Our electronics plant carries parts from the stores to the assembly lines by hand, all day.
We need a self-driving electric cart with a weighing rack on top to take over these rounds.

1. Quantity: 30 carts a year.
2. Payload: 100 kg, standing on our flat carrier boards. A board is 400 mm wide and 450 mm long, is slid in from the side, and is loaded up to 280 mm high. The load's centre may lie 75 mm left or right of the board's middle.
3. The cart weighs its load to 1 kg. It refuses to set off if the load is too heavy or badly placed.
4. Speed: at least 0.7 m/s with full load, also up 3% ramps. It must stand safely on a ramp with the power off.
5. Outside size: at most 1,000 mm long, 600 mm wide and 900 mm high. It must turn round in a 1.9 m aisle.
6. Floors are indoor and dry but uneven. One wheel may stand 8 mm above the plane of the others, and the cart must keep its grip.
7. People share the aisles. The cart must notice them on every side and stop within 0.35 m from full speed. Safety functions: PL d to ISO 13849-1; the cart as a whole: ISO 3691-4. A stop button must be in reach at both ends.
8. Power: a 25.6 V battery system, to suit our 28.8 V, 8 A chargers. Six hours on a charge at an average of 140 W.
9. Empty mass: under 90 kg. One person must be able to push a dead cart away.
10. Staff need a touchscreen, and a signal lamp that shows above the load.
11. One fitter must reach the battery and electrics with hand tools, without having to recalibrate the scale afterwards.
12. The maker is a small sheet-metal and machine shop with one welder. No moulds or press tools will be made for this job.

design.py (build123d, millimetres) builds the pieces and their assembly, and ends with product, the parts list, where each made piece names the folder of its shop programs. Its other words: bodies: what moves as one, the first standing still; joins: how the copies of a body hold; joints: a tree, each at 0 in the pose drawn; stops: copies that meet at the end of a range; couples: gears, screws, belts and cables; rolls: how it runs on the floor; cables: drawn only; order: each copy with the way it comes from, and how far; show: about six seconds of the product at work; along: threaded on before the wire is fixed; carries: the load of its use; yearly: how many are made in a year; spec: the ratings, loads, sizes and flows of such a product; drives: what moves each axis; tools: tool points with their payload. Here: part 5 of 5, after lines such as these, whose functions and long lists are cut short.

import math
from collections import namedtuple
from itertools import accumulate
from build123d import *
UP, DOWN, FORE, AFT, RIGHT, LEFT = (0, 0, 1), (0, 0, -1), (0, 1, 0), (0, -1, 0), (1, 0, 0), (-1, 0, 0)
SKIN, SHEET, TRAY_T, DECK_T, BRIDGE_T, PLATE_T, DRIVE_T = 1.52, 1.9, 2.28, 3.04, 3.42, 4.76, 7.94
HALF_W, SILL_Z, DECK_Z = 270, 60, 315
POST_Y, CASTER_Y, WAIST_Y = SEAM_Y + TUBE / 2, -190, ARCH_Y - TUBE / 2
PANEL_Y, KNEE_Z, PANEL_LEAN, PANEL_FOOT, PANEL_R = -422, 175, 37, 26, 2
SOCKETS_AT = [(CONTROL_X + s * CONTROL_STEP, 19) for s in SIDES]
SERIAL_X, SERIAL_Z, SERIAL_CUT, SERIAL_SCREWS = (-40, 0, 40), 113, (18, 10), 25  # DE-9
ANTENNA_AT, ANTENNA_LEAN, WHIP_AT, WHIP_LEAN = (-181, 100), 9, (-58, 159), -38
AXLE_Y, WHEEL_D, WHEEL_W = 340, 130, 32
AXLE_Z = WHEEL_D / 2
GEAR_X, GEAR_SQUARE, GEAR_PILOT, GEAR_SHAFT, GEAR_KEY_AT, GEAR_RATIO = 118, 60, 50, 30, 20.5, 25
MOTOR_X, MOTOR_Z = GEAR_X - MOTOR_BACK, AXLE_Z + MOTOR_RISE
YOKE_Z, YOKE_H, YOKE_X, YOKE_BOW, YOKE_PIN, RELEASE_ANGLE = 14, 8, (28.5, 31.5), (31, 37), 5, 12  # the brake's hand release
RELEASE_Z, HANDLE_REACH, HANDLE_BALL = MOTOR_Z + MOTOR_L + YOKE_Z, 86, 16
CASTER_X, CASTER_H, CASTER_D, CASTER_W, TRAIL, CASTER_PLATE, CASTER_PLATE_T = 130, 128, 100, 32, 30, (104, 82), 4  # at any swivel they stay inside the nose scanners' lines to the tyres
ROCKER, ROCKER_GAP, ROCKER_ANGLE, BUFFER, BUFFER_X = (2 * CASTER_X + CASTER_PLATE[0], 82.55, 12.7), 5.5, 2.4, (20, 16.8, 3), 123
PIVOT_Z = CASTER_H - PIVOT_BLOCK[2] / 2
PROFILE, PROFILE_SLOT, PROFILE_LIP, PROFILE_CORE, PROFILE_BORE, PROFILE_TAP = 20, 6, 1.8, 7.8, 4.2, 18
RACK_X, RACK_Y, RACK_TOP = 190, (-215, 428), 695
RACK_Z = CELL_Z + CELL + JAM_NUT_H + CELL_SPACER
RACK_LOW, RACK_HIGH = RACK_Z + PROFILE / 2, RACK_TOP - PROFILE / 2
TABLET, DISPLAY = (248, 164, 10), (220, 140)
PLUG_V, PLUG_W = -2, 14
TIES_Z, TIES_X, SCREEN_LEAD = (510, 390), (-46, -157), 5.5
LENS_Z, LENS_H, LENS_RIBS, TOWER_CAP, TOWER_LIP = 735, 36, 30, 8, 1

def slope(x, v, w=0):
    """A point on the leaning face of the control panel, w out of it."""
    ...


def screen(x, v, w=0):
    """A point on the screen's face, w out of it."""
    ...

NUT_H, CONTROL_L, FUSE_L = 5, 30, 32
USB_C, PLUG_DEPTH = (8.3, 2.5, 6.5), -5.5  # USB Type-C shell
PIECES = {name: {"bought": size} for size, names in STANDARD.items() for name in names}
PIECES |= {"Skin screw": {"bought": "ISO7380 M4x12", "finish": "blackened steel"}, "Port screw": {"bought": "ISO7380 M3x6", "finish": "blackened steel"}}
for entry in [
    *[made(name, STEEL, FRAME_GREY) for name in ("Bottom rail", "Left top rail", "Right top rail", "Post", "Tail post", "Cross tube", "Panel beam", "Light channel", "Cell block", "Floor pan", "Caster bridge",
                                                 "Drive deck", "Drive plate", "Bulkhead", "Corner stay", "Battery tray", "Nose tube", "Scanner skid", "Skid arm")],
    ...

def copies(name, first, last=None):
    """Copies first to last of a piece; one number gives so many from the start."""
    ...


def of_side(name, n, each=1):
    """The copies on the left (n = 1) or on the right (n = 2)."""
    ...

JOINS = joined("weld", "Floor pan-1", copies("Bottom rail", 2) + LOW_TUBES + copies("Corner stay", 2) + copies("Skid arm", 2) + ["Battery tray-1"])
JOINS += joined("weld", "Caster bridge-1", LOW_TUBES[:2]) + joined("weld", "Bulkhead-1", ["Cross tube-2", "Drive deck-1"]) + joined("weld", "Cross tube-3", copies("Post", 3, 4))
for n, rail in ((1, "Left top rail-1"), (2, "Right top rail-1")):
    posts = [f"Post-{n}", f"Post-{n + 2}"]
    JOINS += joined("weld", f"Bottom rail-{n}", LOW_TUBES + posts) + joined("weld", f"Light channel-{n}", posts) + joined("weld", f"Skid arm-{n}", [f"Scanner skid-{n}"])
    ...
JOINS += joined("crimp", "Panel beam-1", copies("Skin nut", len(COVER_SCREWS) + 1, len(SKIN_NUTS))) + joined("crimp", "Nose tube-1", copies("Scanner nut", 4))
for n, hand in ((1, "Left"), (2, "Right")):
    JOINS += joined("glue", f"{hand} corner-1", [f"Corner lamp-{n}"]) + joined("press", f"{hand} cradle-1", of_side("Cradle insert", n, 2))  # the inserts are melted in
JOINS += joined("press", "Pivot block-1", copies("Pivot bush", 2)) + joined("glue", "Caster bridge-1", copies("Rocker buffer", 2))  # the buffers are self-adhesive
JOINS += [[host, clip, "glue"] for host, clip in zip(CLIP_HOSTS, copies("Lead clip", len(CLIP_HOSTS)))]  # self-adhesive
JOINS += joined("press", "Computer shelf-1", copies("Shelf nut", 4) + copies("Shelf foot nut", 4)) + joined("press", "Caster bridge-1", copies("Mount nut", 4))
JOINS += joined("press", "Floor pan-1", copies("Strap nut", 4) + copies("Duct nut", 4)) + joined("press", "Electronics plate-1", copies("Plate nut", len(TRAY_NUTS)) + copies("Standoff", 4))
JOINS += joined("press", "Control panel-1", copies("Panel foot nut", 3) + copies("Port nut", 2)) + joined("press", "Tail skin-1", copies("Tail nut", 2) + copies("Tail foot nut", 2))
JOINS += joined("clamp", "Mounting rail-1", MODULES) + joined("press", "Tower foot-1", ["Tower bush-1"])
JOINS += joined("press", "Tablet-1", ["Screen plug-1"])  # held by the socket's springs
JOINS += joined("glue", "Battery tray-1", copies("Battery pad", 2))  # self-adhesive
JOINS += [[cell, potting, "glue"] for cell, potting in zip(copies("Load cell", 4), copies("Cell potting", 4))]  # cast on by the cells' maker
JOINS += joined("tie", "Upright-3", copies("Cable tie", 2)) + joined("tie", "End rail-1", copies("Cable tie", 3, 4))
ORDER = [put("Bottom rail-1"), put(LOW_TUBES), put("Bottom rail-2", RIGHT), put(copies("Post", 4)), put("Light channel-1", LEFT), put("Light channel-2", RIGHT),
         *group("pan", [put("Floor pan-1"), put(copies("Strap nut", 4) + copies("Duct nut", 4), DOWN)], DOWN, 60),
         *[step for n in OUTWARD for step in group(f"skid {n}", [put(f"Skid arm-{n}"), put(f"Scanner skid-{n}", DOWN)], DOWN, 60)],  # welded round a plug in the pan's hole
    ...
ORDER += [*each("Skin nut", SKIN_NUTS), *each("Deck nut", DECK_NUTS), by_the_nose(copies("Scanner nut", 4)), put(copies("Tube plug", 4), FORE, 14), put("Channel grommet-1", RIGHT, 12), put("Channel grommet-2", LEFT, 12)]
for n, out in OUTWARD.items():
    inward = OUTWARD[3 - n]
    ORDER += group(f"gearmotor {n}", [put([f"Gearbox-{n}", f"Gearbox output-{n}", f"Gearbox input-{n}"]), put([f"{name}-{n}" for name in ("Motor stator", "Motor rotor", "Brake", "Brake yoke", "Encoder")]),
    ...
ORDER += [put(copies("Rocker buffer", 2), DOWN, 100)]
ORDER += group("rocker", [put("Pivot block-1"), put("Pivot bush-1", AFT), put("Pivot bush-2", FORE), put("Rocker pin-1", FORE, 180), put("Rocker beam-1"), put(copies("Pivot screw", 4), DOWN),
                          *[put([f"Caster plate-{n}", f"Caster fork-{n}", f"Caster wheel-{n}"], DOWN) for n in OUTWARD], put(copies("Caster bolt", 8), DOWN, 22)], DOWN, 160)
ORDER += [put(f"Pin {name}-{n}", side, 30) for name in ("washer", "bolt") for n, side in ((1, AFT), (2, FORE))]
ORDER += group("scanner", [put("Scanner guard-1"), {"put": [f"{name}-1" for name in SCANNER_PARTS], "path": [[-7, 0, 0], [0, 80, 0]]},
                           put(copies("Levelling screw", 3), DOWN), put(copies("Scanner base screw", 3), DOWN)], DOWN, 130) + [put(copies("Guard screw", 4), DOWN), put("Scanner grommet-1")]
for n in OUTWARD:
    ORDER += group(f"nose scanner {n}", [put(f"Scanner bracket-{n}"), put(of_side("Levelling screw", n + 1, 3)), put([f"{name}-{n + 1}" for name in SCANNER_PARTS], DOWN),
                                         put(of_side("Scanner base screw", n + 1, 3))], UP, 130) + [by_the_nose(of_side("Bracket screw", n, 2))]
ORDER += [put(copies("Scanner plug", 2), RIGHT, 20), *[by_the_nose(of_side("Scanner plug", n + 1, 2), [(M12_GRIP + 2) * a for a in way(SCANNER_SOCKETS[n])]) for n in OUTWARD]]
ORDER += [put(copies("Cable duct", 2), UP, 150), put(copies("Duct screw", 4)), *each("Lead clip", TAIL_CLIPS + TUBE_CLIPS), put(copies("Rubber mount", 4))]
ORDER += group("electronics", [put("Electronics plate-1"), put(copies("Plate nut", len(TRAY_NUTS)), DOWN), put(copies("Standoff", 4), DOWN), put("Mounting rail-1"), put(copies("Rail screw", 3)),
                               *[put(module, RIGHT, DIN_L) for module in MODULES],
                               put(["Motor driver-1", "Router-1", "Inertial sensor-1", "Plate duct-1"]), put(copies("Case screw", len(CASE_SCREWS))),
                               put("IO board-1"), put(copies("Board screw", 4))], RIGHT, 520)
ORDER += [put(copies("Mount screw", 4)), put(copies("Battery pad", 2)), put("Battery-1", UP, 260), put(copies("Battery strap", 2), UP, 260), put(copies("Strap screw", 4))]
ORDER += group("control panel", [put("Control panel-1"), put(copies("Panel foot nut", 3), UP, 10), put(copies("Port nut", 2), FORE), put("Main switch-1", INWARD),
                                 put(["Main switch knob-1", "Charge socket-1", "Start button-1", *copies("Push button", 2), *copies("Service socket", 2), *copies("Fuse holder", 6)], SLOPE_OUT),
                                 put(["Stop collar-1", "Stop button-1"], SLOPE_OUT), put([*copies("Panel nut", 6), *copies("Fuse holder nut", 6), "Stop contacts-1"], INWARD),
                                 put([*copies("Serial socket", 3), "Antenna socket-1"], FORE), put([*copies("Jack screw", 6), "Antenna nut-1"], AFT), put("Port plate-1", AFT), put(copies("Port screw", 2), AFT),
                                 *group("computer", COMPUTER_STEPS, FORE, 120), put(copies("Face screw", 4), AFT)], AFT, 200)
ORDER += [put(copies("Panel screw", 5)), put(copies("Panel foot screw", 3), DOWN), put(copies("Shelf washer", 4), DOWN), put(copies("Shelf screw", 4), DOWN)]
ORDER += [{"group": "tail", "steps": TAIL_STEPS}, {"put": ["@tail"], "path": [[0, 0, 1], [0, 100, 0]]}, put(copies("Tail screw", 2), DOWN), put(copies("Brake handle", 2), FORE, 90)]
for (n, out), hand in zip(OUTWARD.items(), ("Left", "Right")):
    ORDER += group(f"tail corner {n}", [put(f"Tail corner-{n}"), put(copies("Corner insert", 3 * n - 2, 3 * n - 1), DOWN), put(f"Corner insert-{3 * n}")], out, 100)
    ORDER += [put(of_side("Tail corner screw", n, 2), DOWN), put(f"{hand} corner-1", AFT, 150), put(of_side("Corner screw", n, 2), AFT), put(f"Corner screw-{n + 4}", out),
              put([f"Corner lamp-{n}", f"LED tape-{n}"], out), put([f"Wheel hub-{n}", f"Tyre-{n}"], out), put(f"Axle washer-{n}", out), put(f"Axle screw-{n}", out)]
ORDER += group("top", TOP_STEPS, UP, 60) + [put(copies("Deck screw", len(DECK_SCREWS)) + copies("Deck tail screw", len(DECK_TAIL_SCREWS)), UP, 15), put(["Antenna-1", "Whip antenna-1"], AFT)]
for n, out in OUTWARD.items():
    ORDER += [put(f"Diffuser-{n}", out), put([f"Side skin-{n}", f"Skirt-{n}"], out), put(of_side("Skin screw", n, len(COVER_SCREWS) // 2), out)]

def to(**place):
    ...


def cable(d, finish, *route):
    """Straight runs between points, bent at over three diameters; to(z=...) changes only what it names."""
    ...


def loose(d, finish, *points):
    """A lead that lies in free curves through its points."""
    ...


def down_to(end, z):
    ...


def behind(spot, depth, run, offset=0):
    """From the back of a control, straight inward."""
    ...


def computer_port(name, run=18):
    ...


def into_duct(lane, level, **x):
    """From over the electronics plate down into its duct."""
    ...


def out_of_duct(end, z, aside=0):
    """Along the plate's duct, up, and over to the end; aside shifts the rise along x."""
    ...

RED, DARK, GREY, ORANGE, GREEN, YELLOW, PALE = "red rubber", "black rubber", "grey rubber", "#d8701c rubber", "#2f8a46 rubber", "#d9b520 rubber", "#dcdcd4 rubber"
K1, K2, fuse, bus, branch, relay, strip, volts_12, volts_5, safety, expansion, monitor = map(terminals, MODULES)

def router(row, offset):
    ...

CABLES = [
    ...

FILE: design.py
    *[cable(3, GREY, (x, PANEL_Y + SHEET + 16, SERIAL_Z), to(y=-305), *computer_port(f"serial {k}")[::-1]) for k, x in enumerate(SERIAL_X, 1)],
    *[cable(3.5, GREY, *behind(spot, CONTROL_L, 22), to(y=-314 + 6 * k), *computer_port(f"service {k}", 9 + 6 * k)[::-1]) for k, spot in enumerate(SOCKETS_AT, 1)],
    cable(2.5, DARK, (ANTENNA_AT[0], PANEL_Y + SHEET + 12, ANTENNA_AT[1]), to(y=-398), to(z=134), to(y=-290), to(z=204), *down_to(router(-1, -22), 204)),
]

# The screen's lead: a loop from its plug, tied down the post and along the rack, over the deck and in at the left slot.
LEAD_Y = RACK_Y[0] - SCREEN_LEAD / 2 - 0.1

SCREEN_CABLE = loose(SCREEN_LEAD, "#1d1d20 rubber", screen(-TABLET[0] / 2 - 30, PLUG_V, PLUG_DEPTH), (-175, -265, 599), (-153, -255, 576),
                     (-70, -240, 570), (-24, -222, 562), (0, LEAD_Y, 530), (0, LEAD_Y, TIES_Z[0]), (0, LEAD_Y, TIES_Z[1] + 10), (0, LEAD_Y, TIES_Z[1] - 4), (-12, LEAD_Y, 358),
                     (TIES_X[0] + 6, LEAD_Y, RACK_LOW), (TIES_X[0] - 10, LEAD_Y, RACK_LOW), (TIES_X[1] + 10, LEAD_Y, RACK_LOW), (TIES_X[1] - 2, LEAD_Y, RACK_LOW),
                     (-179, -237, 338), (-166, -260, 326), (-140, -280, 321), (-118, -312, 320), slope(-110, 158, 8), slope(-120, 124, 11), slope(-129, 102, 0), slope(-130, 96, -24))
for k in (0, 13):  # straight out of the plug and of the last tie
    SCREEN_CABLE["through"][k][2] = list(LEFT)
SCREEN_CABLE["through"] += cable(SCREEN_LEAD, DARK, slope(-130, 96, -30), slope(-130, 96, -44), to(x=-104, y=-260, z=243), *into_duct(-5, 36), *out_of_duct(volts_5(-1, 0), 246, -30))["through"]
CABLES.append(SCREEN_CABLE)

# ---------------------------------------------------------------- the product

PAYLOAD_KG = 100

BODIES = {"body": [], "rocker": ["Rocker beam-1", "Pivot block-1", *copies("Pivot screw", 4), *copies("Pivot bush", 2), *copies("Caster plate", 2), *copies("Caster bolt", 8)]}
# An uneven floor tilts the rocker, by up to 5.4 up or down at each caster.
JOINTS = [{"name": "rocker", "type": "hinge", "on": "body", "moves": "rocker", "at": [0, CASTER_Y, PIVOT_Z], "axis": list(FORE), "range": [-ROCKER_ANGLE, ROCKER_ANGLE], "holds_by": "load"}]
STOPS, COUPLES, DRIVES = [], [], []
for n, s, hand in ((1, -1, "left"), (2, 1, "right")):
    BODIES[f"{hand} wheel"] = [f"{name}-{n}" for name in ("Axle", "Axle circlip", "Wheel key", "Wheel hub", "Tyre", "Axle washer", "Axle screw", "Coupling spider", "Gearbox output")]
    BODIES[f"{hand} wheel"] += [copy for name in ("Bearing inner ring", "Coupling hub", "Coupling key") for copy in of_side(name, n, 2)]
    BODIES |= {f"{hand} rotor": [f"Motor rotor-{n}", f"Gearbox input-{n}", f"Clamp screw-{n}"], f"{hand} fork": [f"Caster fork-{n}"], f"{hand} caster": [f"Caster wheel-{n}"],
               f"{hand} release": [f"Brake yoke-{n}", f"Brake handle-{n}"]}
    JOINTS += [{"name": f"{hand} wheel", "type": "hinge", "on": "body", "moves": f"{hand} wheel", "at": [s * (HALF_W - WHEEL_W / 2), AXLE_Y, AXLE_Z], "axis": list(LEFT)},
               {"name": f"{hand} rotor", "type": "hinge", "on": "body", "moves": f"{hand} rotor", "at": [s * MOTOR_X, AXLE_Y, MOTOR_Z], "axis": list(UP)},
               {"name": f"{hand} swivel", "type": "hinge", "on": "rocker", "moves": f"{hand} fork", "at": [s * CASTER_X, CASTER_Y, CASTER_H - 14], "axis": list(UP)},
               {"name": f"{hand} caster", "type": "hinge", "on": f"{hand} fork", "moves": f"{hand} caster", "at": [s * CASTER_X, CASTER_Y - TRAIL, CASTER_D / 2], "axis": list(LEFT)},
               {"name": f"{hand} release", "type": "hinge", "on": "body", "moves": f"{hand} release", "at": [s * MOTOR_X, AXLE_Y, RELEASE_Z], "axis": list(RIGHT),
                "range": [0, RELEASE_ANGLE], "holds_by": [f"Brake yoke-{n}", f"Brake-{n}"]}]
    STOPS += [{"joint": "rocker", "at": -s * ROCKER_ANGLE, "between": ["Rocker beam-1", f"Rocker buffer-{n}"]}]
    STOPS += [{"joint": f"{hand} release", "at": angle, "between": [f"Brake yoke-{n}", f"Brake-{n}"]} for angle in (0, RELEASE_ANGLE)]
    COUPLES += [{"follows": f"{hand} rotor", "drive": f"{hand} wheel", "ratio": s * GEAR_RATIO, "between": [f"Gearbox input-{n}", f"Gearbox output-{n}"], "unit": True}]
    # 0.64 N m x 25 x 0.9 at 3000 rpm; twice that at peak current. The brake gives 20 N m at the wheel.
    DRIVES += [{"joint": f"{hand} wheel", "by": [f"Motor stator-{n}", f"Motor rotor-{n}"], "rated": 14, "peak": 28, "speed": 720, "brake": True}]


product = {
    "name": "Self-driving warehouse cart with a weighing rack",
    "yearly": 30,
    "pieces": PIECES,
    "bodies": BODIES,
    "joins": JOINS,
    "joints": JOINTS,
    "stops": STOPS,
    "couples": COUPLES,
    "drives": DRIVES,
    "rolls": {"along": list(FORE), "wheels": [["left wheel", "Tyre-1"], ["right wheel", "Tyre-2"], ["left caster", "Caster wheel-1"], ["right caster", "Caster wheel-2"]]},
    "tools": [{"on": "Lower rail-1", "at": [0, sum(RACK_Y) / 2, RACK_Z + PROFILE], "payload_kg": PAYLOAD_KG}],
    "carries": [{"on": copies("Lower rail", 2), "newtons": round(PAYLOAD_KG * 9.81)}],
    "cables": CABLES,  # their plugs, but for the screen's and the scanners', are undrawn
    "order": ORDER,
    "show": [{"light": True, "seconds": 0.5}, {"move": {"roll": 600}, "seconds": 2},
             {"move": {"roll": 460, "left swivel": 180, "right swivel": -180}, "seconds": 1}, {"move": {"roll": 0}, "seconds": 2.5}],
    "spec": {"size": [None, 2 * HALF_W, LENS_Z + LENS_H + TOWER_CAP], "grams": 70000, "volts": 25.6, "watts": 140, "run_hours": 6},
}
